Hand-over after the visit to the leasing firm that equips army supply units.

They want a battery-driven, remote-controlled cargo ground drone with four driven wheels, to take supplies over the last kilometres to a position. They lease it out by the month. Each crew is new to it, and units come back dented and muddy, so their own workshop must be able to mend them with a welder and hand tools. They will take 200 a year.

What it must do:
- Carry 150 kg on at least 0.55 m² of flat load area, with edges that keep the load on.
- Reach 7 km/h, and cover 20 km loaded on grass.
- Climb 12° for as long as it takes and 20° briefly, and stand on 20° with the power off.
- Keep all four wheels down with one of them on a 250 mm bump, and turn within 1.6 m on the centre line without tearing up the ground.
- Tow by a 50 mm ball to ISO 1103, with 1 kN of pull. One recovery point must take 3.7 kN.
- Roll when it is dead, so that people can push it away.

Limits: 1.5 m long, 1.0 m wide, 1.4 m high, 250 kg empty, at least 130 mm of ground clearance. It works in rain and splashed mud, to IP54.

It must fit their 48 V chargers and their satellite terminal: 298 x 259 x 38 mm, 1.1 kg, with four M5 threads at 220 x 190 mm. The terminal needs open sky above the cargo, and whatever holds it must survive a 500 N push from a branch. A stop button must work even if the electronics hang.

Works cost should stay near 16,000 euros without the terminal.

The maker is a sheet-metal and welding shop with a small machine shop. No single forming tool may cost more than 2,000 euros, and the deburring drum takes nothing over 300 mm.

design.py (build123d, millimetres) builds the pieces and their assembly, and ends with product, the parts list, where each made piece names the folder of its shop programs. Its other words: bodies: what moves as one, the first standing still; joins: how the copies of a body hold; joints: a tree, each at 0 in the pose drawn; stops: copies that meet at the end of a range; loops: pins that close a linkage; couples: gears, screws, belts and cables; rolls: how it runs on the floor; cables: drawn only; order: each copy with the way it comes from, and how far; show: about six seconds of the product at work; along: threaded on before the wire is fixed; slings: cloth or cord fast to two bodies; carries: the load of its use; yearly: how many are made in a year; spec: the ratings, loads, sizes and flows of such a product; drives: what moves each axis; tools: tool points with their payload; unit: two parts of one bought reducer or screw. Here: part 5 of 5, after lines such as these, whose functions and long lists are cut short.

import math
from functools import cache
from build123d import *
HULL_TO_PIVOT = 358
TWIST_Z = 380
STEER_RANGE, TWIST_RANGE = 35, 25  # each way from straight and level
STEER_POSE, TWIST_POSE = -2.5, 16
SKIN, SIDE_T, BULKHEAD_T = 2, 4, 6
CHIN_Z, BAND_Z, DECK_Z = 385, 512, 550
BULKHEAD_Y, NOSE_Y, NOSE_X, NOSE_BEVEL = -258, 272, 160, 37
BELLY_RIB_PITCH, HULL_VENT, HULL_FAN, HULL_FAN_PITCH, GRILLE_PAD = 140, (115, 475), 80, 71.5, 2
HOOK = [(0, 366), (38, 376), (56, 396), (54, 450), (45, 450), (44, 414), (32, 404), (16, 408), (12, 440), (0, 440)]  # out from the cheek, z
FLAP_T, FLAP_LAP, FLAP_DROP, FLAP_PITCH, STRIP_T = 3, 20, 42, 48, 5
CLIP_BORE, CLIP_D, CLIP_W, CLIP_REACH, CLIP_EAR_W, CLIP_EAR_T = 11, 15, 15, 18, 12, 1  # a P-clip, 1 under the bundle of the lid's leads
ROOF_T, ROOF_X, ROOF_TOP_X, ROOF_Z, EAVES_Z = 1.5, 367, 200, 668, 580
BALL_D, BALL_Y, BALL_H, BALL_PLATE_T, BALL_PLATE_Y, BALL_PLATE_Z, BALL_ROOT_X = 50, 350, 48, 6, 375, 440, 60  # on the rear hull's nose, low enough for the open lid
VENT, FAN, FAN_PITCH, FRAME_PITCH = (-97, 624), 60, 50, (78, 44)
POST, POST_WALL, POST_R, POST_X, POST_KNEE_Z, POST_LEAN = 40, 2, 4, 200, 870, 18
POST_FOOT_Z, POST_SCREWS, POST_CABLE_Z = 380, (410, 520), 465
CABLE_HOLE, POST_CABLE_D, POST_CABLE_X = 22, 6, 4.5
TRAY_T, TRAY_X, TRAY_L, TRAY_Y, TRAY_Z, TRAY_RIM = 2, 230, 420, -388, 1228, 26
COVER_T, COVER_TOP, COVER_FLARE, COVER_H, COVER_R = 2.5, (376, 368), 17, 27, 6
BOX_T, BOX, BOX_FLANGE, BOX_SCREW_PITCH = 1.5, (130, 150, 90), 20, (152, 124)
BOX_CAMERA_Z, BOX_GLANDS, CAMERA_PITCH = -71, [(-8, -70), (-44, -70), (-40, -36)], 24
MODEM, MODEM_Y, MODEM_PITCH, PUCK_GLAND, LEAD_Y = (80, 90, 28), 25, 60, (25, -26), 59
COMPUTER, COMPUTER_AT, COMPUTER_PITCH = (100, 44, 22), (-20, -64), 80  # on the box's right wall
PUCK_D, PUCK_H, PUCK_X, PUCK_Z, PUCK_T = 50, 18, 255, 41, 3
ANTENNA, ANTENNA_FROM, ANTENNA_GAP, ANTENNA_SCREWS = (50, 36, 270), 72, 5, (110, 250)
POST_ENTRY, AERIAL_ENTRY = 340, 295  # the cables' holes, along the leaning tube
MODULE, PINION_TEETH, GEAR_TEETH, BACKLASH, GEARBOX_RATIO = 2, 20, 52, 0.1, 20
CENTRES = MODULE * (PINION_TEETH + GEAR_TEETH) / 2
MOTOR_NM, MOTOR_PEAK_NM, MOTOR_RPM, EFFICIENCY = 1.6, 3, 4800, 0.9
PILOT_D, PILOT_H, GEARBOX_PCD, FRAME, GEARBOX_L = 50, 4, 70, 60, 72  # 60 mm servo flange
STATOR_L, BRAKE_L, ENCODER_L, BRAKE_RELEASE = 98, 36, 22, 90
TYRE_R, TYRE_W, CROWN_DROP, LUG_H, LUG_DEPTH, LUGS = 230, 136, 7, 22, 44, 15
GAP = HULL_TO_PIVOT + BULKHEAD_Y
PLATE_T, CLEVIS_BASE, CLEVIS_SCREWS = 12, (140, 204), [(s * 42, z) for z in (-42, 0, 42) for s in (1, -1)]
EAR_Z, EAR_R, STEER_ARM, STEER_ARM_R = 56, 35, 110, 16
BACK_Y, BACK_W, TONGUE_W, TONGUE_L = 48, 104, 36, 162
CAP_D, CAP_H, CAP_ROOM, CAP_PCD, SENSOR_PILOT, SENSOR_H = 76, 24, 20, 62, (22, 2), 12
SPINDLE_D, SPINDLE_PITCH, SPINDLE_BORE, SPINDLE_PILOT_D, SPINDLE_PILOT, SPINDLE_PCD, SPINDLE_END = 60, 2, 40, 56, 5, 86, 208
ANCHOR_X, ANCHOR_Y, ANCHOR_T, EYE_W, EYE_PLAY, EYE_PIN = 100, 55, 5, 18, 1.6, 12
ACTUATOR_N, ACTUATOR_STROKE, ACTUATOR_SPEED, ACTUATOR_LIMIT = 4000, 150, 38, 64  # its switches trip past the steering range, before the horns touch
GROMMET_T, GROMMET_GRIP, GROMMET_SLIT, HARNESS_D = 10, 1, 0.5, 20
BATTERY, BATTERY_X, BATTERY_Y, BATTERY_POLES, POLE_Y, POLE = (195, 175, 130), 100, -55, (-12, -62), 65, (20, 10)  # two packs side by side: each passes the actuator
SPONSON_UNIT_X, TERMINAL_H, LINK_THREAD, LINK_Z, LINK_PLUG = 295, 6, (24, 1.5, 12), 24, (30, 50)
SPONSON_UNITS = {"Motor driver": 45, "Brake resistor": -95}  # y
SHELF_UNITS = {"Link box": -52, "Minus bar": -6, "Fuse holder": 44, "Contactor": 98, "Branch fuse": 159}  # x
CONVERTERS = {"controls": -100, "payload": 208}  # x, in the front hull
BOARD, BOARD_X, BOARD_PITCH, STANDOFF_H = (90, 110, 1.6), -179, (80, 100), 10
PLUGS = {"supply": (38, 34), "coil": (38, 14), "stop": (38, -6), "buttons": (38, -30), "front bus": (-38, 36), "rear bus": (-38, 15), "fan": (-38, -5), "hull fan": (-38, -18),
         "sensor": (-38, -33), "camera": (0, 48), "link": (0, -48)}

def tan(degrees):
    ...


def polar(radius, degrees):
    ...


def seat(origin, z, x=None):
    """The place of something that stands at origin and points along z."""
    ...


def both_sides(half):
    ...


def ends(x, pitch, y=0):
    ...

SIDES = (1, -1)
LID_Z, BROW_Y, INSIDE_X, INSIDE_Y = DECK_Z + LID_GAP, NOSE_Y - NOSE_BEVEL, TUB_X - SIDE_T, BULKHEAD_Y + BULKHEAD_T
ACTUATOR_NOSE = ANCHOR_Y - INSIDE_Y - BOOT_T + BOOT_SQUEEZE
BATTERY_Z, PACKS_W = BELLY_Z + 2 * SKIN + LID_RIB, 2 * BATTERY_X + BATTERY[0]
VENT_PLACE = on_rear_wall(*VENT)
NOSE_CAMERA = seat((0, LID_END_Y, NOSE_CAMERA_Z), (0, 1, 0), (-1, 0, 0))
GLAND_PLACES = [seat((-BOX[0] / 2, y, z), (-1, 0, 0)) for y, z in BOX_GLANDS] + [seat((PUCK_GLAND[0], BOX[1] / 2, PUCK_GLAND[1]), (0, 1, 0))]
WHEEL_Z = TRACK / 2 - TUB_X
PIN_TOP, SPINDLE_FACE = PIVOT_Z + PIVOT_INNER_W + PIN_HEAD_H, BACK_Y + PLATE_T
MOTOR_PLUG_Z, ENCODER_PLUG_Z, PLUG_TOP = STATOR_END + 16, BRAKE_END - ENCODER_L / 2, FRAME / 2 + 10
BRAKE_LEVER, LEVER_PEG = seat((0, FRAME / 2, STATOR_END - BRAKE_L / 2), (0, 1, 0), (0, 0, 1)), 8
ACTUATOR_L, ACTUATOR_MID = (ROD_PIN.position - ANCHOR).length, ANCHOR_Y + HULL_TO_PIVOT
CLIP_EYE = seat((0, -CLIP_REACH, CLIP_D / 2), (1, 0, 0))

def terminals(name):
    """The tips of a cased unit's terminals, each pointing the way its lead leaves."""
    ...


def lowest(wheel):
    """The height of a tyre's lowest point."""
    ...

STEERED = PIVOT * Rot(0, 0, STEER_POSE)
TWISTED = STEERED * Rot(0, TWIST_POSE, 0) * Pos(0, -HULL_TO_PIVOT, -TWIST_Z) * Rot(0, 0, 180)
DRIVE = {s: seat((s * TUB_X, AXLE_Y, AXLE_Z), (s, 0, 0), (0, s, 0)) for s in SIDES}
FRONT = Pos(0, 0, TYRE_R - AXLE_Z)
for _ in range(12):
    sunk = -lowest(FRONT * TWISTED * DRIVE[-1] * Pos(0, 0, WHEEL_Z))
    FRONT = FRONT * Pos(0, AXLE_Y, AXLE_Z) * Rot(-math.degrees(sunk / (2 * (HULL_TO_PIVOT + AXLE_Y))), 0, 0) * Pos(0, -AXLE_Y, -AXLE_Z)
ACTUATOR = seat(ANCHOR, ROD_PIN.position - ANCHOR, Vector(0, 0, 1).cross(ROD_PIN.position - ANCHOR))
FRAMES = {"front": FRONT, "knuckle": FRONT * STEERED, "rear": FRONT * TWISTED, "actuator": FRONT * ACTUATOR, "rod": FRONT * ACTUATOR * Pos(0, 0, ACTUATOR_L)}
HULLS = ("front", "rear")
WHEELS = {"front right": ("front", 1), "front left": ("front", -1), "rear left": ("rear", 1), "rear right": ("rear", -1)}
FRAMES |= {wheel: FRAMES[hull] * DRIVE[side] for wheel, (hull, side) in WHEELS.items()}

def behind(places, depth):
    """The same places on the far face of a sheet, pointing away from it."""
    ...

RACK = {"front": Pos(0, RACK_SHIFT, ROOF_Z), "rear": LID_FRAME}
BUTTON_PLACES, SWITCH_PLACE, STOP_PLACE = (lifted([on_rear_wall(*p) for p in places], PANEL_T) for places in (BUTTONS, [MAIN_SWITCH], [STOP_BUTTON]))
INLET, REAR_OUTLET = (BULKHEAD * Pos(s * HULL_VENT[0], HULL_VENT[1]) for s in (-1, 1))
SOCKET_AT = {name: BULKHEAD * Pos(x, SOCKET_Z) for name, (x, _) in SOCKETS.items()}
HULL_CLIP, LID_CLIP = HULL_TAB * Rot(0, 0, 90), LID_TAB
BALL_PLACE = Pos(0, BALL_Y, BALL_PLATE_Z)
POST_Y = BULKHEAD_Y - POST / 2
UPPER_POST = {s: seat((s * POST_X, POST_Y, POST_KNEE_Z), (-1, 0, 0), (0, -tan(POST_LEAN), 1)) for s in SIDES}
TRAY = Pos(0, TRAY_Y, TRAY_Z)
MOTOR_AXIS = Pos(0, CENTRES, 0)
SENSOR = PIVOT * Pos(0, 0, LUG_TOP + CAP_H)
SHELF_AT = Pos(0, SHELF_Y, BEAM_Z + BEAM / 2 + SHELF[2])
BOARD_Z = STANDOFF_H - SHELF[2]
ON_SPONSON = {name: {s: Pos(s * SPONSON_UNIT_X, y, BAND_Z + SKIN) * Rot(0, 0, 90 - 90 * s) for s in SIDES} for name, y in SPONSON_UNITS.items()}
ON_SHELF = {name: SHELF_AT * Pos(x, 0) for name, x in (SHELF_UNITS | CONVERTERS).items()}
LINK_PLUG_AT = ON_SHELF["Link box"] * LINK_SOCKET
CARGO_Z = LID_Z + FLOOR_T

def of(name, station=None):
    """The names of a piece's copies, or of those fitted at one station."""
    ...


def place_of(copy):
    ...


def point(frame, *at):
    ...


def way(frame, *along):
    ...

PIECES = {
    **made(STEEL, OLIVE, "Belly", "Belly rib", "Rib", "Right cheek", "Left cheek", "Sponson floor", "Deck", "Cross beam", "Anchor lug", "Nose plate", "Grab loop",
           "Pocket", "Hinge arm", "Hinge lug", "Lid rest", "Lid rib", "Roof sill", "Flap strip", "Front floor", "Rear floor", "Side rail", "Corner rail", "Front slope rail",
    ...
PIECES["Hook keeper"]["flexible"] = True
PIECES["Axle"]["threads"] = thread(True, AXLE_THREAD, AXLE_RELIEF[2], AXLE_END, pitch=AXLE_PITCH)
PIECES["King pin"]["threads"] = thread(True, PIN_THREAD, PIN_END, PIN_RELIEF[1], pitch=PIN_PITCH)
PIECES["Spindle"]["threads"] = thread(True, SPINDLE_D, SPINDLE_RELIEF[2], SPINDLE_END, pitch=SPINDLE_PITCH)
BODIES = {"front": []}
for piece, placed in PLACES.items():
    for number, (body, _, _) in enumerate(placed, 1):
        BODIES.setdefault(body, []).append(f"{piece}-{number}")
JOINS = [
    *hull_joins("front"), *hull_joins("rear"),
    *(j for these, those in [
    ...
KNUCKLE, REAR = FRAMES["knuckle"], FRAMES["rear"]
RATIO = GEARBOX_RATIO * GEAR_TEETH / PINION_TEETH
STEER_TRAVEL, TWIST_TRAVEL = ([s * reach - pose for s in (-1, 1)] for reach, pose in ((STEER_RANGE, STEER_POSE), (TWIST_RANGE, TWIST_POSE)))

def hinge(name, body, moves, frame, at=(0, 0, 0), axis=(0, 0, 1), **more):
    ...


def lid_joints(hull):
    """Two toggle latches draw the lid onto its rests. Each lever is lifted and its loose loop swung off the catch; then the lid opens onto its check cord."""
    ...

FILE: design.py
JOINTS = [
    hinge("steer", "front", "knuckle", KNUCKLE, range=STEER_TRAVEL, after={"twist": -TWIST_POSE}),
    hinge("twist", "knuckle", "rear", KNUCKLE, axis=(0, 1, 0), range=TWIST_TRAVEL, holds_by="load"),  # the ground moves it
    hinge("actuator swing", "front", "actuator", FRAMES["actuator"], axis=(0, 1, 0)),
    {"name": "actuator stroke", "type": "slide", "on": "actuator", "moves": "rod", "at": point(FRAMES["actuator"], 0, 0, ACTUATOR_NOSE), "axis": way(FRAMES["actuator"], 0, 0, 1),
     "range": [round(ACTUATOR_MID + s * ACTUATOR_STROKE / 2 - ACTUATOR_L, 2) for s in (-1, 1)]},
    *(hinge(f"{wheel} {part}", hull, f"{wheel} {part}", FRAMES[wheel], at)
      for wheel, (hull, _) in WHEELS.items() for part, at in (("wheel", (0, 0, WHEEL_Z)), ("pinion", (0, CENTRES, 0)), ("rotor", (0, CENTRES, -GEARBOX_L)))),
    *(hinge(f"{wheel} release", hull, f"{wheel} release", FRAMES[wheel] * MOTOR_AXIS * BRAKE_LEVER, range=[0, BRAKE_RELEASE], holds_by=of("Brake lever", wheel) + of("Motor brake", wheel))
      for wheel, (hull, _) in WHEELS.items()),
    *lid_joints("front"), *lid_joints("rear"),
]


def fit(name, station=None, along=(0, 0, 1), far=40, frame=None, beside=(), pick=slice(None)):
    """One step for each copy: it comes from along, in its own frame or the one given. beside: what comes with it."""
    groups = zip(*(of(piece, station)[pick] for piece in (name, *beside)))
    return [{"put": list(group), "from": way(frame or place_of(group[0]), *along), "travel": far} for group in groups]


def steer_in(name, station, *moves, frame=None, beside=()):
    """The same by several straight moves, told from its place outward."""
    groups = zip(*(of(piece, station) for piece in (name, *beside)))
    shift = lambda at, move: [round(v, 4) for v in (at * Pos(*move)).position - at.position]
    return [{"put": list(group), "path": [shift(frame or place_of(group[0]), move) for move in moves]} for group in groups]


def by_hatch(name, station, hull, out, *lanes):
    """Fitted from inside the hull: it comes down through the hatch, by way of lanes, and last along its own axis.
    A lane gives the next place in the hull's frame from the one before."""
    steps_in = []
    for copy in of(name, station):
        places = [(FRAMES[hull].inverse() * place_of(copy) * Pos(0, 0, z)).position for z in (0, out)]
        for lane in (*lanes, lambda p: (p.X, p.Y, DECK_Z + 60)):
            places.append(Vector(lane(places[-1])))
        moves = [(FRAMES[hull] * Pos(b)).position - (FRAMES[hull] * Pos(a)).position for a, b in zip(places, places[1:])]
        steps_in.append({"put": [copy], "path": [[round(v, 4) for v in move] for move in moves if move.length > 0.1]})
    return steps_in


def aside(name, steps_aside, frame, along, far):
    """A group that is built on the bench, and then fitted."""
    return [{"group": name, "steps": steps_aside}, {"put": [f"@{name}"], "from": way(frame, *along), "travel": far}]


DOWN, FIRST, SECOND = (0, 0, -1), slice(0, 1), slice(1, 2)


def with_nuts(name, hull, k, nuts, along, far):
    """One of a pair of plates, which gets its half of the nuts before it is welded in."""
    half = len(of(nuts, hull)) // 2
    steps_aside = fit(name, hull, pick=slice(k, k + 1)) + fit(nuts, hull, far=10, pick=slice(k * half, k * half + half))
    return aside(f"{hull} {name.lower()} {k + 1}", steps_aside, FRAMES[hull], along, far)


def weld_hull(hull):
    h = FRAMES[hull]
    top = lambda name, far=400: fit(name, hull, frame=h, far=far)
    cheeks = [step for name, s, half in (("Right cheek", 1, 0), ("Left cheek", -1, 1)) for step in aside(
        f"{hull} {name.lower()}", fit(name, hull) + fit("Cheek nut", hull, far=10, pick=slice(3 * half, 3 * half + 3)) + fit("Latch nut", hull, far=10, pick=slice(2 * half, 2 * half + 2)), h, (s, 0.2, 0), 250)]
    sides = [step for k, s in enumerate(SIDES) for step in with_nuts("Side plate", hull, k, "Case nut", (s, 0, 0), 60)]
    bulkhead = aside(f"{hull} bulkhead", fit(f"{hull.title()} bulkhead") + fit("Bulkhead nut", hull, far=10) + fit("Buffer nut", hull, far=10), h, (0, -1, 0), 100)
    brackets, floors = ([step for k in (0, 1) for step in with_nuts(name, hull, k, nuts, along, 350)] for name, nuts, along in (("Bar bracket", "Bar nut", (0, 0, 1)), ("Sponson floor", "Sponson nut", DOWN)))
    return [*top("Belly"), *top("Belly rib"), *sides, *top("Battery cradle"), *top("Pack divider"), *bulkhead, *top("Rib"), *brackets, *top("Cross beam"),
            *fit("Anchor lug", hull, (0, -1, 0), 100), *cheeks, *floors, *fit("Clip tab", hull, frame=h, pick=FIRST),
            *top("Deck"), *top("Lid rest", 20), *fit("Nose plate", hull, (0, 1, 0)), *fit("Ball back", hull), *fit("Ball channel", hull, (0, 1, 0)), *fit("Ball plate", hull), *fit("Grab loop", hull), *fit("Tow hook", hull, (1, 0, 0)),
            *fit("Pocket", hull), *fit("Hinge arm", hull, (0, 1, 1), frame=h), *fit("Fender stay", hull, (0, 1, 0), 100), *fit("Stop block", hull, (0, -1, 0))]


def fit_bulkhead(hull):
    """Buffers, air inlet and fan."""
    return [*fit("Buffer", hull, far=15), *fit("Inlet grille", hull), *by_hatch("Hull fan", hull, hull, -60), *fit("Inlet screw", hull, far=50), *by_hatch("Inlet nut", hull, hull, 40)]


def build_drive(wheel):
    """Each bearing is pressed on by its inner ring, against the axle's far end; the outer rings slide into their seats."""
    f, d = lambda name, *args, **more: fit(name, wheel, *args, **more), FRAMES[wheel]
    axle = [*f("Axle"), *f("Gear key"), *f("Outer bearing race", far=120, beside=["Outer bearing ring"])]
    carrier = [*f("Carrier"), *aside(f"{wheel} axle", axle, d, DOWN, 150), *f("Circlip", DOWN, 100), *f("Gear", DOWN, 80), *f("Gear spacer", DOWN),
               *f("Inner bearing race", DOWN, beside=["Inner bearing ring"]), *f("Axle seal", far=90), *f("Seal sleeve", far=90)]
    gearbox = [*f("Gearbox case", beside=["Gearbox output", "Gearbox input"]), *f("Pinion"), *f("Pinion screw")]
    steps_aside = [*f("Gear case"), *f("Case dowel", DOWN, 20), *aside(f"{wheel} gearbox", gearbox, d, DOWN, 60), *f("Gearbox screw", far=70),
                   *f("Motor stator", DOWN, beside=["Motor rotor", "Motor brake", "Brake lever", "Motor encoder"]), *f("Motor screw", far=160), *f("Collar screw", far=60),
                   *aside(f"{wheel} carrier", carrier, d, (0, 0, 1), 60), *f("Carrier screw", far=80)]
    return [*aside(f"{wheel} drive", steps_aside, d, (0, 0, 1), 400), *f("Through screw", far=130), *f("Case screw", far=160), *f("Hub key"), *f("Hub", far=80), *f("Axle washer"), *f("Axle nut")]


def fit_electrics(hull):
    f = lambda name, *args, **more: fit(name, hull, *args, **more)
    shelf = [*f("Shelf"), *f("Shelf nut", far=10), *f("Standoff", DOWN, 15), *(step for name in (*SHELF_UNITS, "Converter", "Unit screw", "Control board", "Board screw") for step in f(name, far=50))]
    return [*aside(f"{hull} shelf", shelf, FRAMES[hull], (0, 0, 1), 150), *f("Shelf screw", far=100), *(step for name in (*SPONSON_UNITS, "Sponson screw") for step in f(name, far=60)), *f("Link plug")]


def fit_battery(hull):
    bar = fit("Battery bar", hull) + fit("Battery pad", hull, DOWN)
    return [*fit("Battery", hull, far=400), *aside(f"{hull} battery bar", bar, FRAMES[hull], (0, 0, 1), 260), *fit("Bar screw", hull, far=250)]


def fit_clip(pick):
    return [step for name in ("Cable clip", "Clip screw", "Clip nut") for step in fit(name, far=20, pick=pick)]


def weld_rack(hull):
    End = hull.title()
    return [step for name in (f"{End} corner post", f"{End} upright", "Hinge upright", "Side rail", "Corner rail", f"{End} slope rail", f"{End} crown rail") for step in fit(name, hull, frame=FRAMES[hull], far=60)]


def close_hull(hull, lid):
    f = lambda name, *args, **more: fit(name, hull, *args, **more)
    return [*f("Hatch gasket"), *aside(f"{hull} lid", [*lid, *f("Catch"), *f("Catch screw")], FRAMES[hull], (0, 0, 1), 200), *f("Hinge bolt"), *f("Hinge nut", far=20),
            {"put": [f"{hull.title()} check cord-1"], "in_place": "tied"}, *steer_in("Latch", hull, (0, 4, 0), (0, 0, 40), beside=["Latch lever", "Latch loop"]), *f("Latch screw")]


def fit_fenders(hull):
    f = lambda name, *args, **more: fit(name, hull, *args, **more)
    fenders = [step for name, k in (("Right fender", 0), ("Left fender", 1)) for step in aside(
        f"{hull} {name.lower()}", f(name) + f("Flap", DOWN, pick=slice(k, k + 1)) + f("Flap strip", DOWN, pick=slice(k, k + 1)) + f("Flap screw", pick=slice(3 * k, 3 * k + 3)), FRAMES[hull], (0, 1, 0), 120)]
    return [*fenders, *f("Fender screw"), *f("Hook keeper", (0, 1, 1), 60), *f("Keeper screw")]


TWIST_UNIT = [
    *fit("Twist housing"), *fit("Twist bearing cone", None, DOWN, beside=["Twist bearing cup"], pick=FIRST), *fit("Twist seal", None, DOWN), *fit("Spindle", None, DOWN, 150), *fit("Cone spacer", far=110),
    *fit("Twist bearing cone", beside=["Twist bearing cup"], pick=SECOND), *fit("Twist nut"), *fit("Harness grommet", None, DOWN, pick=SECOND)]
FORK = [*fit("Knuckle back"), *fit("Steering arm", None, (0, 1, 0)), *fit("Stop ear", None, (0, 1, 0)), *fit("Rod bush")]
REAR_HALF = [
    *weld_hull("rear"), *fit("Tow ball"), *steer_in("Ball washer", None, (0, 0, 30), (0, -60, 0)), *steer_in("Ball nut", None, (0, 0, 30), (0, -60, 0)),
    *fit_bulkhead("rear"), *fit("Outlet grille", "rear"), *fit("Outlet screw", "rear"), *by_hatch("Outlet nut", "rear", "rear", 60), *build_drive("rear left"), *build_drive("rear right"),
    *aside("twist unit", TWIST_UNIT, KNUCKLE, (0, 1, 0), 150), *fit("Housing screw", far=60), *aside("knuckle fork", FORK, KNUCKLE, (0, 1, 0), 40), *fit("Spindle screw", far=120)]
ROOF = [
    *fit("Roof"), *aside("rear wall", fit("Rear wall") + fit("Panel nut", far=10) + fit("Catch nut", "front", far=10), FRONT, (0, -1, 0), 60), *fit("Nose wall", None, (0, 1, 0)), *fit("Hinge lug", "front", (1, 0, 0)),
    *fit("Lid rib", "front", DOWN, 130), *aside("sill", fit("Roof sill") + fit("Clip tab", frame=FRONT, pick=SECOND), FRONT, DOWN, 40),
    *fit("Rack foot", frame=FRONT), *fit("Front floor"), *weld_rack("front"),
    *aside("panel", [*fit("Switch panel"), *fit("Push button"), *fit("Button nut"), *fit("Main switch", None, DOWN), *fit("Stop button", far=50), *fit("Switch nut", far=50)], FRONT, (0, -1, 0), 80), *fit("Panel screw"),
    *fit("Vent filter", far=60), *fit("Fan frame", None, DOWN, 60), *fit("Frame screw"), *fit("Fan", None, DOWN, 60), *fit("Fan screw"), *fit("Fan nut"), *steer_in("Nose camera", None, (0, 0, -60), (0, -130, 0)), *fit("Nose camera screw"),
    *fit("Outlet grille", "front"), *fit("Outlet screw", "front"), *steer_in("Outlet nut", "front", (0, -70, 0), (0, 0, -130), frame=FRONT), *fit("Edge trim", None, (0, -1, 0), 20), *fit_clip(SECOND)]
REAR_RACK = [
    *fit("Rear floor"), *fit("Catch nut", "rear", far=10), *fit("Lid rib", "rear", DOWN), *weld_rack("rear"), *fit("Hinge lug", "rear", (1, 0, 0))]
RADIO = [*fit("Radio box"), *steer_in("Rear camera", None, (0, 0, -12), (0, 100, 0)), *fit("Rear camera screw"), *fit("Radio", far=100), *fit("Radio screw"),
         *fit("Computer", None, (0, 1, 0), 100), *fit("Computer screw"), *fit("Gland"), *fit("Gland nut", far=15)]
GANTRY = [
    *fit("Tray"), *fit("Box nut"), *fit("Puck bracket", None, (1, 0, 0)), *(step for name in ("Right upper post", "Left upper post", "Right lower post", "Left lower post") for step in fit(name, None, (-1, 0, 0))),
    *fit("Gusset", None, (-1, -1, 0)), *fit("Grommet", far=10), *fit("Terminal"), *fit("Pillar"), *fit("Tray screw"), *aside("radio", RADIO, FRONT, DOWN, 60), *fit("Box screw", far=100), *fit("Cover", far=60), *fit("Cover screw"),
    *fit("Puck"), *fit("Puck nut"), *fit("Antenna"), *fit("Antenna screw", far=60), *fit("Warning sign")]
ACTUATOR_GROUP = fit("Actuator case", beside=["Actuator rod"]) + fit("Seal plate", far=150) + fit("Rod seal", far=150)
# The actuator is lowered in askew, its rod is passed through the bulkhead, and its eye is swung between the lugs.
ASKEW, SWING_AT = 38, (ANCHOR_X - 40, BULKHEAD_Y - 22, 0)
ACTUATOR_IN = {"put": ["@actuator"], "turn": {"at": point(FRONT, *SWING_AT), "axis": way(FRONT, 0, 0, 1), "angle": ASKEW},
               "path": [[far * v for v in way(FRONT, *along)] for far, along in ((108, (*polar(1, 90 + ASKEW), 0)), (63, (0, 0, 1)), (60, (0, 1, 0)), (200, (0, 0, 1)))]}

# Each weldment is powder-coated after its last seam, before anything is screwed to it
ORDER = [
    *weld_hull("front"), *fit_bulkhead("front"), *build_drive("front right"), *build_drive("front left"), *fit_battery("front"),
    *(step for name in ("Sensor socket", "Socket", "Charge socket") for step in fit(name) + by_hatch(f"{name} nut", None, "front", 70)),
    {"group": "actuator", "steps": ACTUATOR_GROUP}, ACTUATOR_IN,
    *fit("Anchor pin", far=180), *by_hatch("Anchor nut", None, "front", 20, lambda p: (-25, p.Y, p.Z)),
    *aside("clevis", fit("Clevis base") + fit("Clevis lug", None, (0, -1, 0)) + fit("Clevis dowel"), FRONT, (0, -1, 0), 60), *fit("Clevis screw", far=130),
    *aside("rear half", REAR_HALF, FRONT, (0, -1, 0), 200),
    *fit("Pin spacer"), *fit("Pivot bearing ball", beside=["Pivot bearing ring"]), *fit("King pin", far=70),
    *steer_in("Pin washer", None, (0, 0, 37), (150, 0, 0)), *steer_in("Pin nut", None, (0, 0, 29), (150, 0, 0)),
    *fit("Magnet holder"), *fit("Magnet"), *fit("Pivot cap"), *fit("Cap screw"), *fit("Angle sensor"), *fit("Sensor screw"),
    *fit("Rod pin", far=60), *fit("Rod nut"), *by_hatch("Harness grommet", "front", "front", 80), *fit_battery("rear"),
    *fit_electrics("front"), *fit_clip(FIRST), *fit_electrics("rear"),
    *aside("gantry", GANTRY, FRONT, (0, 0, 1), 400), *fit("Post screw", far=70), *by_hatch("Post nut", None, "front", 70), *by_hatch("Post grommet", None, "front", 70),
    *close_hull("front", ROOF), *close_hull("rear", REAR_RACK),
    *fit("Rim", far=200, beside=["Tyre"]), *fit("Wheel bolt", far=80), *fit_fenders("front"), *fit_fenders("rear"),
    *fit("Sack", far=250), *fit("Bundle", far=200), *fit("Carton", far=240),
]



def spots(body, *places, frame=None):
    """Points of a cable's way on a body, given in its own frame or in the one named."""
    return [(body, ((frame or FRAMES[body.removesuffix(" lid")]) * Pos(*p)).position) for p in places]


def cable(wire, route):
    """A cable along straight runs, with bends of 3.3 diameters' radius."""
    d, finish = wire
    ways = [(b - a).normalized() for (_, a), (_, b) in zip(route, route[1:])]
    through = [(*route[0], ways[0])]
    for (body, corner), u, v in zip(route[1:], ways, ways[1:]):
        back = 3.3 * d * tan(u.get_angle(v) / 2)
        through += [(body, corner - u * back, u), (body, corner + v * back, v)] if back > 1.5 else [(body, corner, (u + v).normalized())]
    through.append((*route[-1], ways[-1]))
    return {"d": d, "finish": finish, "through": [[body, [round(c, 2) for c in p], [round(c, 4) for c in u]] for body, p, u in through]}


def run(start, out, end, back, *between):
    """A lead's way between two terminals: it leaves each so far along its axis, and passes the places between."""
    along = lambda terminal, far: tuple((terminal * Pos(0, 0, far)).position)
    return [along(start, 0), along(start, out), *between, along(end, back), along(end, 0)]


def studs(name, place):
    return {one: place * at for one, at in terminals(name).items()}


def back_of(place, depth, aside=0):
    """A terminal on the back of a panel part."""
    return behind([place * Pos(aside, 0, 0)], depth)[0]


RED, BLACK, GREY, ORANGE = "#b3241c rubber", "black rubber", "grey rubber", "#d9731a rubber"
WIRE_D = {16: 9, 10: 7, 6: 6, 2.5: 5, 1: 4}  # over the insulation, by mm2
PLUS, MINUS = ({area: (d, colour) for area, d in WIRE_D.items()} for colour in (RED, BLACK))
MOTOR_LEAD, TWIN, SIGNAL, THIN, POST_LEAD = (8, ORANGE), (5, BLACK), (4, GREY), (4, BLACK), (POST_CABLE_D, BLACK)

FUSES, BRANCH, MINUS_BAR, CONTACTOR, LINK = (studs(name, ON_SHELF[name]) for name in ("Fuse holder", "Branch fuse", "Minus bar", "Contactor", "Link box"))
CONTROLS, PAYLOAD = (studs("Converter", ON_SHELF[name]) for name in CONVERTERS)
(RIGHT, LEFT), (RIGHT_RESISTOR, LEFT_RESISTOR) = ([studs(name, ON_SPONSON[name][s]) for s in SIDES] for name in SPONSON_UNITS)
RIGHT_MOTOR, RIGHT_ENCODER, LEFT_MOTOR, LEFT_ENCODER = (DRIVE[s] * MOTOR_AXIS * seat((0, PLUG_TOP, z), (0, 1, 0)) for s in SIDES for z in (MOTOR_PLUG_Z, ENCODER_PLUG_Z))
# Each pole's stud has room for two lugs, one behind the other
RIGHT_PLUS, RIGHT_MINUS, LEFT_PLUS, LEFT_MINUS = (
    [Pos(*at, BATTERY_Z + BATTERY[2] + POLE[1]) for at in ends(s * BATTERY_X + x, WIRE_D[16] + 0.5, BATTERY_Y + POLE_Y)] for s in SIDES for x in BATTERY_POLES)
PLUG = {name: SHELF_AT * Pos(BOARD_X + x, y, BOARD_Z + BOARD[2]) for name, (x, y) in PLUGS.items()}
ACTUATOR_PLUS, ACTUATOR_MINUS, ACTUATOR_BUS = (ACTUATOR * seat((x, 28, 42), (0, 1, 0)) for x in (-10, -35, -55))
SENSOR_SOCKET, PAYLOAD_SOCKET = (back_of(SOCKET_AT[name], 22) for name in ("sensor", "payload"))
CHARGE_PLUS, CHARGE_MINUS = (back_of(SOCKET_AT["charge"], 22, s * 6) for s in SIDES)
SWITCH_IN, SWITCH_OUT = (back_of(SWITCH_PLACE[0], 48, s * 9) for s in SIDES)
HULL_FAN_LEAD, LID_FAN_LEAD = INLET * seat((HULL_FAN / 2, 0, -BULKHEAD_T - 12), (1, 0, 0)), VENT_PLACE * seat((FAN / 2, 0, -ROOF_T - STRIP_T - 12), (1, 0, 0))
POST_FOOT = {s: seat((s * POST_CABLE_X - POST_X, INSIDE_Y + 10, POST_CABLE_Z), (0, 1, 0)) for s in SIDES}
# The service loop to the front lid: 255 of free lead rise from the hull's clip, and arch along the hinge into the lid's clip
HULL_EYE, LID_EYE = ((clip * CLIP_EYE).position for clip in (HULL_CLIP, LID_CLIP))
ARCH_CROWN, ARCH_FOOT = Vector(-180, 175, 645), LID_EYE - (CLIP_W / 2 + WIRE_D[1], 0, 0)
# Five leads lie round the sixth. Past the lid's clip they rise, the uppermost first, each in its lane to the tie on the left rib
IN_BUNDLE = [(0, 0) if turn is None else polar(WIRE_D[1], turn) for turn in (0, -72, 72, None, -144, 144)]
LOOP_LANES, RIB_TIE = range(-76, -45, 6), (140, 640)
BELOW_LOOP = [seat(HULL_EYE + (-out, ahead, -CLIP_W / 2), DOWN) for out, ahead in IN_BUNDLE]
ABOVE_LOOP = [seat((x, *RIB_TIE), (0, -1, 0)) for x in LOOP_LANES]


def in_hull(hull, leads):
    return [cable(wire, spots(hull, *run(*route))) for wire, *route in leads]


def to_lid(out, ahead, wire, below, above):
    """One lead of the service loop, so far off the bundle's middle. Only the arch flexes, and it is still slack when the lid stands open."""
    below, above = run(*below), run(*above)
    crown, foot = (p + (out, ahead, out) for p in (ARCH_CROWN, ARCH_FOOT))
    lane = [(above[0][0], foot.Y, z) for z in (foot.Z, RIB_TIE[1])]
    lead = cable(wire, spots("front", *below, (*below[-1][:2], HULL_EYE.Z + CLIP_W / 2), (*below[-1][:2], crown.Z), crown))
    lead["through"] += cable(wire, spots("front lid", foot, (LID_EYE.X, foot.Y, foot.Z), *lane, *above[1:]))["through"]
    return lead


def in_gantry(*places):
    return spots("front", *places, frame=FRONT * TRAY)


def in_post(*places):
    return spots("front", *places, frame=FRONT * UPPER_POST[-1])


def into_box(gland, back, *places):
    """Through a gland of the radio box, and on inside it."""
    return in_gantry(tuple((GLAND_PLACES[gland] * Pos(0, 0, back)).position), *places)


def up_post(side, below, out, *onward):
    """From the hull through the bulkhead, up the left post, and out of it toward the radio box."""
    aside, y = side * POST_CABLE_X, POST_Y - 6
    lower = [(aside - POST_X, y, z) for z in (POST_CABLE_Z, POST_KNEE_Z - 60)]
    return cable(POST_LEAD, spots("front", *run(*below)[:-1], *lower) + in_post((60, aside, 6), (AERIAL_ENTRY - 20, 1.5 * aside, 6), (POST_ENTRY + 3, aside, 6), (POST_ENTRY + 3, aside, -out)) + list(onward))

def umbilical():
    """From one link plug to the other, through the clevis, across the pivot's axis and through the spindle, in a sealed conduit."""
    in_each = run(LINK_PLUG_AT * Pos(0, 0, LINK_PLUG[1]), 34, seat((0, SPINDLE_END - HULL_TO_PIVOT, TWIST_Z), (0, 1, 0)), 35)
    across = spots("front", (0, BULKHEAD_Y - PLATE_T - 12, TWIST_Z)) + spots("knuckle", (0, 0, 0), (0, 10 - BACK_Y, 0), (0, -SPINDLE_FACE - 12, 0))
    return cable((HARNESS_D, BLACK), spots("front", *in_each[:-1]) + across + spots("rear", *in_each[::-1]))


# Leads: the wire, then its run
HULL_LEADS = [
    (PLUS[16], RIGHT_PLUS[1], 31, LEFT_PLUS[1], 31),
    (MINUS[16], RIGHT_MINUS[0], 31, LEFT_MINUS[0], 31),
    (PLUS[16], RIGHT_PLUS[0], 9, FUSES["in"], 31, (47, 78, 503), (41, 104, 526)),
    (MINUS[16], LEFT_MINUS[1], 31, MINUS_BAR["pack"], 84),
    (PLUS[16], FUSES["drives"], 32, CONTACTOR["in"], 27, (59, 211, 523), (140, 180, 549)),
    (PLUS[16], CONTACTOR["out"], 31, BRANCH["in"], 31, (77, 216, 542), (134, 219, 525)),
    (PLUS[10], FUSES["link"], 24, LINK["plus"], 35, (-7, 58, 520), (-122, 43, 504)),
    (MINUS[10], MINUS_BAR["link"], 17, LINK["minus"], 11, (-72, 52, 545), (-56, 111, 545)),
    (PLUS[6], BRANCH["right"], 19, RIGHT["plus"], 15),
    (MINUS[6], MINUS_BAR["right"], 18, RIGHT["minus"], 11, (202, 65, 539)),
    (MOTOR_LEAD, RIGHT["motor"], 12, RIGHT_MOTOR, 14, (177, 54, 470)),
    (SIGNAL, RIGHT["encoder"], 124, RIGHT_ENCODER, 6),
    (TWIN, RIGHT["resistor"], 6, RIGHT_RESISTOR["lead"], 13, (222, 14, 518)),
    (THIN, CONTACTOR["right safe"], 14, RIGHT["safe"], 20),
    (PLUS[6], BRANCH["left"], 22, LEFT["plus"], 3, (-62, 99, 518)),
    (MINUS[6], MINUS_BAR["left"], 42, LEFT["minus"], 38),
    (MOTOR_LEAD, LEFT["motor"], 11, LEFT_MOTOR, 13, (-177, 60, 474)),
    (SIGNAL, LEFT["encoder"], 5, LEFT_ENCODER, 15),
    (TWIN, LEFT["resistor"], 35, LEFT_RESISTOR["lead"], 15),
    (THIN, CONTACTOR["left safe"], 18, LEFT["safe"], 3, (-115, 11, 495)),
    (SIGNAL, LEFT["bus out"], 5, RIGHT["bus in"], 6, (-171, -18, 498), (197, 67, 516)),
]
FRONT_LEADS = [
    (PLUS[2.5], FUSES["charge"], 18, CHARGE_PLUS, 3),
    (MINUS[2.5], MINUS_BAR["charge"], 40, CHARGE_MINUS, 4),
    (PLUS[2.5], BRANCH["actuator"], 23, ACTUATOR_PLUS, 18),
    (MINUS[2.5], MINUS_BAR["actuator"], 38, ACTUATOR_MINUS, 50),
    (SIGNAL, RIGHT["bus out"], 4, ACTUATOR_BUS, 13, (125, 46, 494)),
    (PLUS[1], BRANCH["payload"], 14, PAYLOAD["plus"], 14),
    (MINUS[1], MINUS_BAR["payload"], 49, PAYLOAD["minus"], 22),
    (TWIN, PAYLOAD["out"], 58, PAYLOAD_SOCKET, 4),
    (MINUS[1], MINUS_BAR["controls"], 17, CONTROLS["minus"], 43),
    (THIN, CONTROLS["out"], 50, PLUG["supply"], 10),
    (THIN, PLUG["coil"], 58, CONTACTOR["coil"], 22),
    (SIGNAL, PLUG["front bus"], 70, LEFT["bus in"], 15),
    (SIGNAL, PLUG["rear bus"], 11, LINK["bus"], 19),
    (THIN, PLUG["hull fan"], 31, HULL_FAN_LEAD, 22),
    (SIGNAL, PLUG["sensor"], 35, SENSOR_SOCKET, 5),
]
REAR_LEADS = [
    (SIGNAL, LINK["bus"], 16, LEFT["bus in"], 5, (-184, 50, 547)),
    (THIN, LINK["coil"], 15, CONTACTOR["coil"], 19, (46, 123, 518)),
    (THIN, LINK["fan"], 18, HULL_FAN_LEAD, 15),
]
LID_LEADS = [
    (THIN, (PLUG["fan"], 6, BELOW_LOOP[0], 11), (ABOVE_LOOP[0], 3, LID_FAN_LEAD, 15)),
    (THIN, (PLUG["buttons"], 11, BELOW_LOOP[1], 10), (ABOVE_LOOP[1], 8, back_of(BUTTON_PLACES[0], 28, -4), 4)),
    (THIN, (PLUG["stop"], 18, BELOW_LOOP[2], 19), (ABOVE_LOOP[2], 5, back_of(STOP_PLACE[0], 40), 6, (-23, 42, 630))),
    (PLUS[1], (CONTROLS["plus"], 13, BELOW_LOOP[3], 18), (ABOVE_LOOP[3], 4, SWITCH_OUT, 4, (-43, 87, 627))),
    (PLUS[1], (FUSES["controls"], 12, BELOW_LOOP[4], 15, (-22, 162, 522), (-167, 131, 523)), (ABOVE_LOOP[4], 8, SWITCH_IN, 4, (-30, 72, 627))),
    (THIN, (PLUG["camera"], 6, BELOW_LOOP[5], 6, (-214, 172, 527)), (ABOVE_LOOP[5], 78, back_of(NOSE_CAMERA, ROOF_T + 24), 8)),
]
SUPPLY_TO_POST = (CONTROLS["gantry"], 25, POST_FOOT[1], 97)
LINK_TO_POST = (PLUG["link"], 37, POST_FOOT[-1], 3)

RADIO_TOP, RADIO_BACK = BOX_T - BOX[2] + MODEM[2], MODEM_Y - MODEM[1] / 2
COMPUTER_TOP, COMPUTER_FACE = COMPUTER_AT[1] + COMPUTER[1] / 2, BOX[0] / 2 - BOX_T - COMPUTER[2]
COMPUTER_X, (AERIAL_GLAND, SUPPLY_GLAND, LINK_GLAND) = COMPUTER_FACE + COMPUTER[2] / 2, BOX_GLANDS

# Rails:
#   48 V battery   in each hull two 30 Ah packs in parallel, 120 A, on its fuse holder and minus bar; 16 mm2. The link that evens out the two hulls: 50 A at each end, 10 mm2
#   48 V drives    in each hull a 100 A fuse and a contactor, 16 mm2, for 40 to 46 A rated and 74 to 83 A peak. Behind them each driver has a 40 A fuse and 6 mm2 (20 A, 37 A peak),
#                  the actuator 15 A and 2.5 mm2 (6 A), and the payload's converter 5 A (2.5 A)
#   48 V charging  the largest socket, 20 A fuse, 2.5 mm2
#   48 V controls  a 5 A fuse of its own, the main switch and the controls' converter; a blown drive fuse leaves the radio alive
#   12 V controls  that converter, 10 A: control board with coils and fans (2.2 A); computer, radio and terminal (4.8 A)
#   12 V payload   the second converter, 10 A, and the middle socket
#   5 V and 3.3 V  regulators on the control board, 0.2 A
# Loads:
#   each motor and its brake   its driver's motor plug, orange cable of 3 x 4 + 2 x 0.5 mm2
#   each encoder               its driver's encoder plug
#   each brake resistor        its driver's chopper: 660 W at 56 V, when the packs are full or cut off
#   drivers and actuator       CAN from the board's front and rear bus plugs, looped from unit to unit
#   stop button                in series with both contactors' coils; the board senses it. Each contactor cuts its hull's drives, and by its auxiliary
#                              contacts each driver's safe torque off input and brake output, so that the brakes close whatever the motors feed back
#   contactor coils, fans      low-side switches on the board, with freewheel diodes; those of the rear hull by way of the link
#   angle sensor               the board's sensor plug, by way of the smallest socket
#   buttons, nose camera       the board's plugs of those names
#   radio                      12 V up the left post; it feeds the terminal, and has the control link's antenna
CABLES = [
    *in_hull("front", HULL_LEADS + FRONT_LEADS), *in_hull("rear", HULL_LEADS + REAR_LEADS), umbilical(),
    *(to_lid(*place, *lead) for place, lead in zip(IN_BUNDLE, LID_LEADS)),
    *(cable((3, BLACK), spots("front lid", *run(back_of(a, 28, 4), 14, back_of(b, 28, -4), 14))) for a, b in zip(BUTTON_PLACES, BUTTON_PLACES[1:])),
    cable(SIGNAL, spots("front", *(tuple(at.position) for at in (SENSOR * Pos(0, 0, SENSOR_H), SOCKET_AT["sensor"] * Pos(0, 0, GAP), SOCKET_AT["sensor"] * Pos(0, 0, 26))))),
    up_post(1, SUPPLY_TO_POST, 44, *into_box(1, 46, (-20, *SUPPLY_GLAND), (-20, RADIO_BACK, SUPPLY_GLAND[1]))),
    up_post(-1, LINK_TO_POST, 34, *into_box(2, 34, (0, *LINK_GLAND), (22, LINK_GLAND[0], -50), (COMPUTER_FACE, LINK_GLAND[0], -50))),
    cable(THIN, in_post(*((x, 0, z) for x, z in ((AERIAL_ENTRY, POST / 2 + ANTENNA_GAP), (AERIAL_ENTRY, -6), (POST_ENTRY - 5, -6), (POST_ENTRY - 5, -36))))
          + in_gantry((-132, -6, -100)) + into_box(0, 40, (-MODEM[0] / 2, *AERIAL_GLAND))),
    cable(THIN, in_gantry((PUCK_X, 0, PUCK_Z - 14), (PUCK_X, 0, -16), (PUCK_X - 15, 70, -16), (150, 130, -24))
          + into_box(3, 55, (PUCK_GLAND[0], 55, PUCK_GLAND[1]), (COMPUTER_X, 18, PUCK_GLAND[1]), (COMPUTER_X, 18, COMPUTER_TOP))),
    cable(THIN, in_gantry((0, BOX_T + 24 - BOX[1] / 2, BOX_CAMERA_Z), (0, -32, BOX_CAMERA_Z), (COMPUTER_FACE, -32, BOX_CAMERA_Z))),
    cable(THIN, in_gantry((COMPUTER_X, -5, COMPUTER_TOP), (COMPUTER_X, -5, -26), (20, -5, -26), (20, -5, RADIO_TOP))),
    cable(POST_LEAD, in_gantry((0, LEAD_Y, TRAY_T + 4), (0, LEAD_Y, RADIO_TOP))),
    # Lashing cords over the cargo, and a shock cord over the cover
    cable((6, "#d8403c fabric"), spots("rear lid", (102, -232, 20), (100, -76, 178), (112, 203, 178), (118, 216, 20), frame=REAR * Pos(0, 0, CARGO_Z))),
    cable((6, "#d8403c fabric"), spots("rear lid", (-126, 216, 20), (-122, 203, 178), (-190, -76, 178), (-192, -232, 20),
                                       frame=REAR * Pos(0, 0, CARGO_Z))),
    cable((6, "#d8403c fabric"), spots("front lid", (-366, -158, 45), (-300, -130, 60), (-204, 25, 149), (22, 75, 149), (236, 75, 149), (250, 60, 70), (366, 150, 40), frame=FRONT * Pos(0, 0, ROOF_Z))),
    cable((7, "#2c3f8f fabric"), in_gantry(*both_sides([(TRAY_X + 4, -128, 10), (TRAY_X + 4, -128, 38), (COVER_TOP[0] / 2 + 8, -128, 64)]))),
]



AIRBORNE = "rear left wheel"


def drive_on(distance, steer, seconds, low=-1):
    """A stage of the show."""
    rear = lambda twist: FRONT * STEERED * Rot(0, 0, steer) * Rot(0, twist, 0) * STEERED.inverse() * TWISTED
    twist = -TWIST_POSE
    while lowest(rear(twist) * DRIVE[low] * Pos(0, 0, WHEEL_Z)) > 0.5:
        twist -= low * 0.125
    return {"move": {"roll": distance, "steer": steer, "twist": twist, AIRBORNE: round(math.degrees(distance / TYRE_R))}, "seconds": seconds}


product = {
    "name": "Articulated 4x4 cargo ground drone",
    "yearly": 200,
    "pieces": PIECES,
    "bodies": BODIES,
    "joins": JOINS,
    "joints": JOINTS,
    "loops": [{"between": ["rod", "knuckle"], "at": point(FRAMES["rod"], 0, 0, 0), "axis": way(KNUCKLE, 0, 0, 1)}],
    "stops": [{"joint": "twist", "at": at, "between": ["Knuckle back-1", buffer]} for at, buffer in zip(TWIST_TRAVEL[::-1], of("Buffer", "rear"))]
             + [{"joint": f"{hull} lid", "at": 0, "between": [floor, of("Lid rest", hull)[-1]]} for hull, floor in zip(HULLS, ("Roof sill-1", "Rear floor-1"))],
    "slings": [[f"{hull.title()} check cord-1", hull, f"{hull} lid"] for hull in HULLS],
    "couples": [couple for wheel in WHEELS for couple in (
        {"follows": f"{wheel} pinion", "drive": f"{wheel} wheel", "ratio": -GEAR_TEETH / PINION_TEETH, "between": of("Pinion", wheel) + of("Gear", wheel)},
        {"follows": f"{wheel} rotor", "drive": f"{wheel} pinion", "ratio": GEARBOX_RATIO, "between": of("Gearbox input", wheel) + of("Gearbox output", wheel), "unit": True})],
    "drives": [
        # One actuator force gives both figures: the peak straight ahead, the rated one at full lock
        {"joint": "steer", "by": ["Actuator case-1", "Actuator rod-1"], "rated": round(ACTUATOR_N * polar(STEER_ARM, STEER_RANGE)[0] / 1000), "peak": round(ACTUATOR_N * STEER_ARM / 1000),
         "speed": round(math.degrees(ACTUATOR_SPEED / STEER_ARM)), "brake": True},
        # The drivers limit the motors' peak to what gearboxes and fuses bear
        *({"joint": f"{wheel} wheel", "by": of("Motor stator", wheel) + of("Motor rotor", wheel), "rated": round(MOTOR_NM * RATIO * EFFICIENCY), "peak": round(MOTOR_PEAK_NM * RATIO * EFFICIENCY),
           "speed": round(6 * MOTOR_RPM / RATIO), "brake": True} for wheel in WHEELS)],
    "rolls": {"along": [0, 1, 0], "wheels": [[f"{wheel} wheel", *of("Tyre", wheel)] for wheel in WHEELS if f"{wheel} wheel" != AIRBORNE]},
    "tools": [{"on": f"{hull.title()} floor-1", "at": point(FRAMES[hull] * RACK[hull], 0, 0, 80), "payload_kg": 75} for hull in HULLS],
    "carries": [{"on": [f"{hull.title()} floor-1"], "newtons": 750} for hull in HULLS],
    "cables": CABLES,
    "order": ORDER,
    "show": [drive_on(300, -16, 0.6), drive_on(600, -32, 0.6), drive_on(900, -16, 0.6), drive_on(1200, 0, 0.6), drive_on(1700, 5, 1, low=1),
             drive_on(2000, 21, 0.6, low=1), drive_on(2300, 36, 0.6, low=1), drive_on(2600, 21, 0.6, low=1), drive_on(2900, 5, 0.6, low=1), drive_on(3400, 0, 1)],
    "spec": {"grams": 200000, "volts": 48, "loads": [{"on": "Tow ball-1", "newtons": 2400, "way": way(REAR, 0, 1, 0), "at": point(REAR * BALL_PLACE, 0, 0, BALL_H)},
                                                     {"on": "Tow hook-1", "newtons": 3700, "way": way(FRONT, 0, 1, 0), "at": point(place_of("Tow hook-1"), *HOOK[5], 0)}]},
}
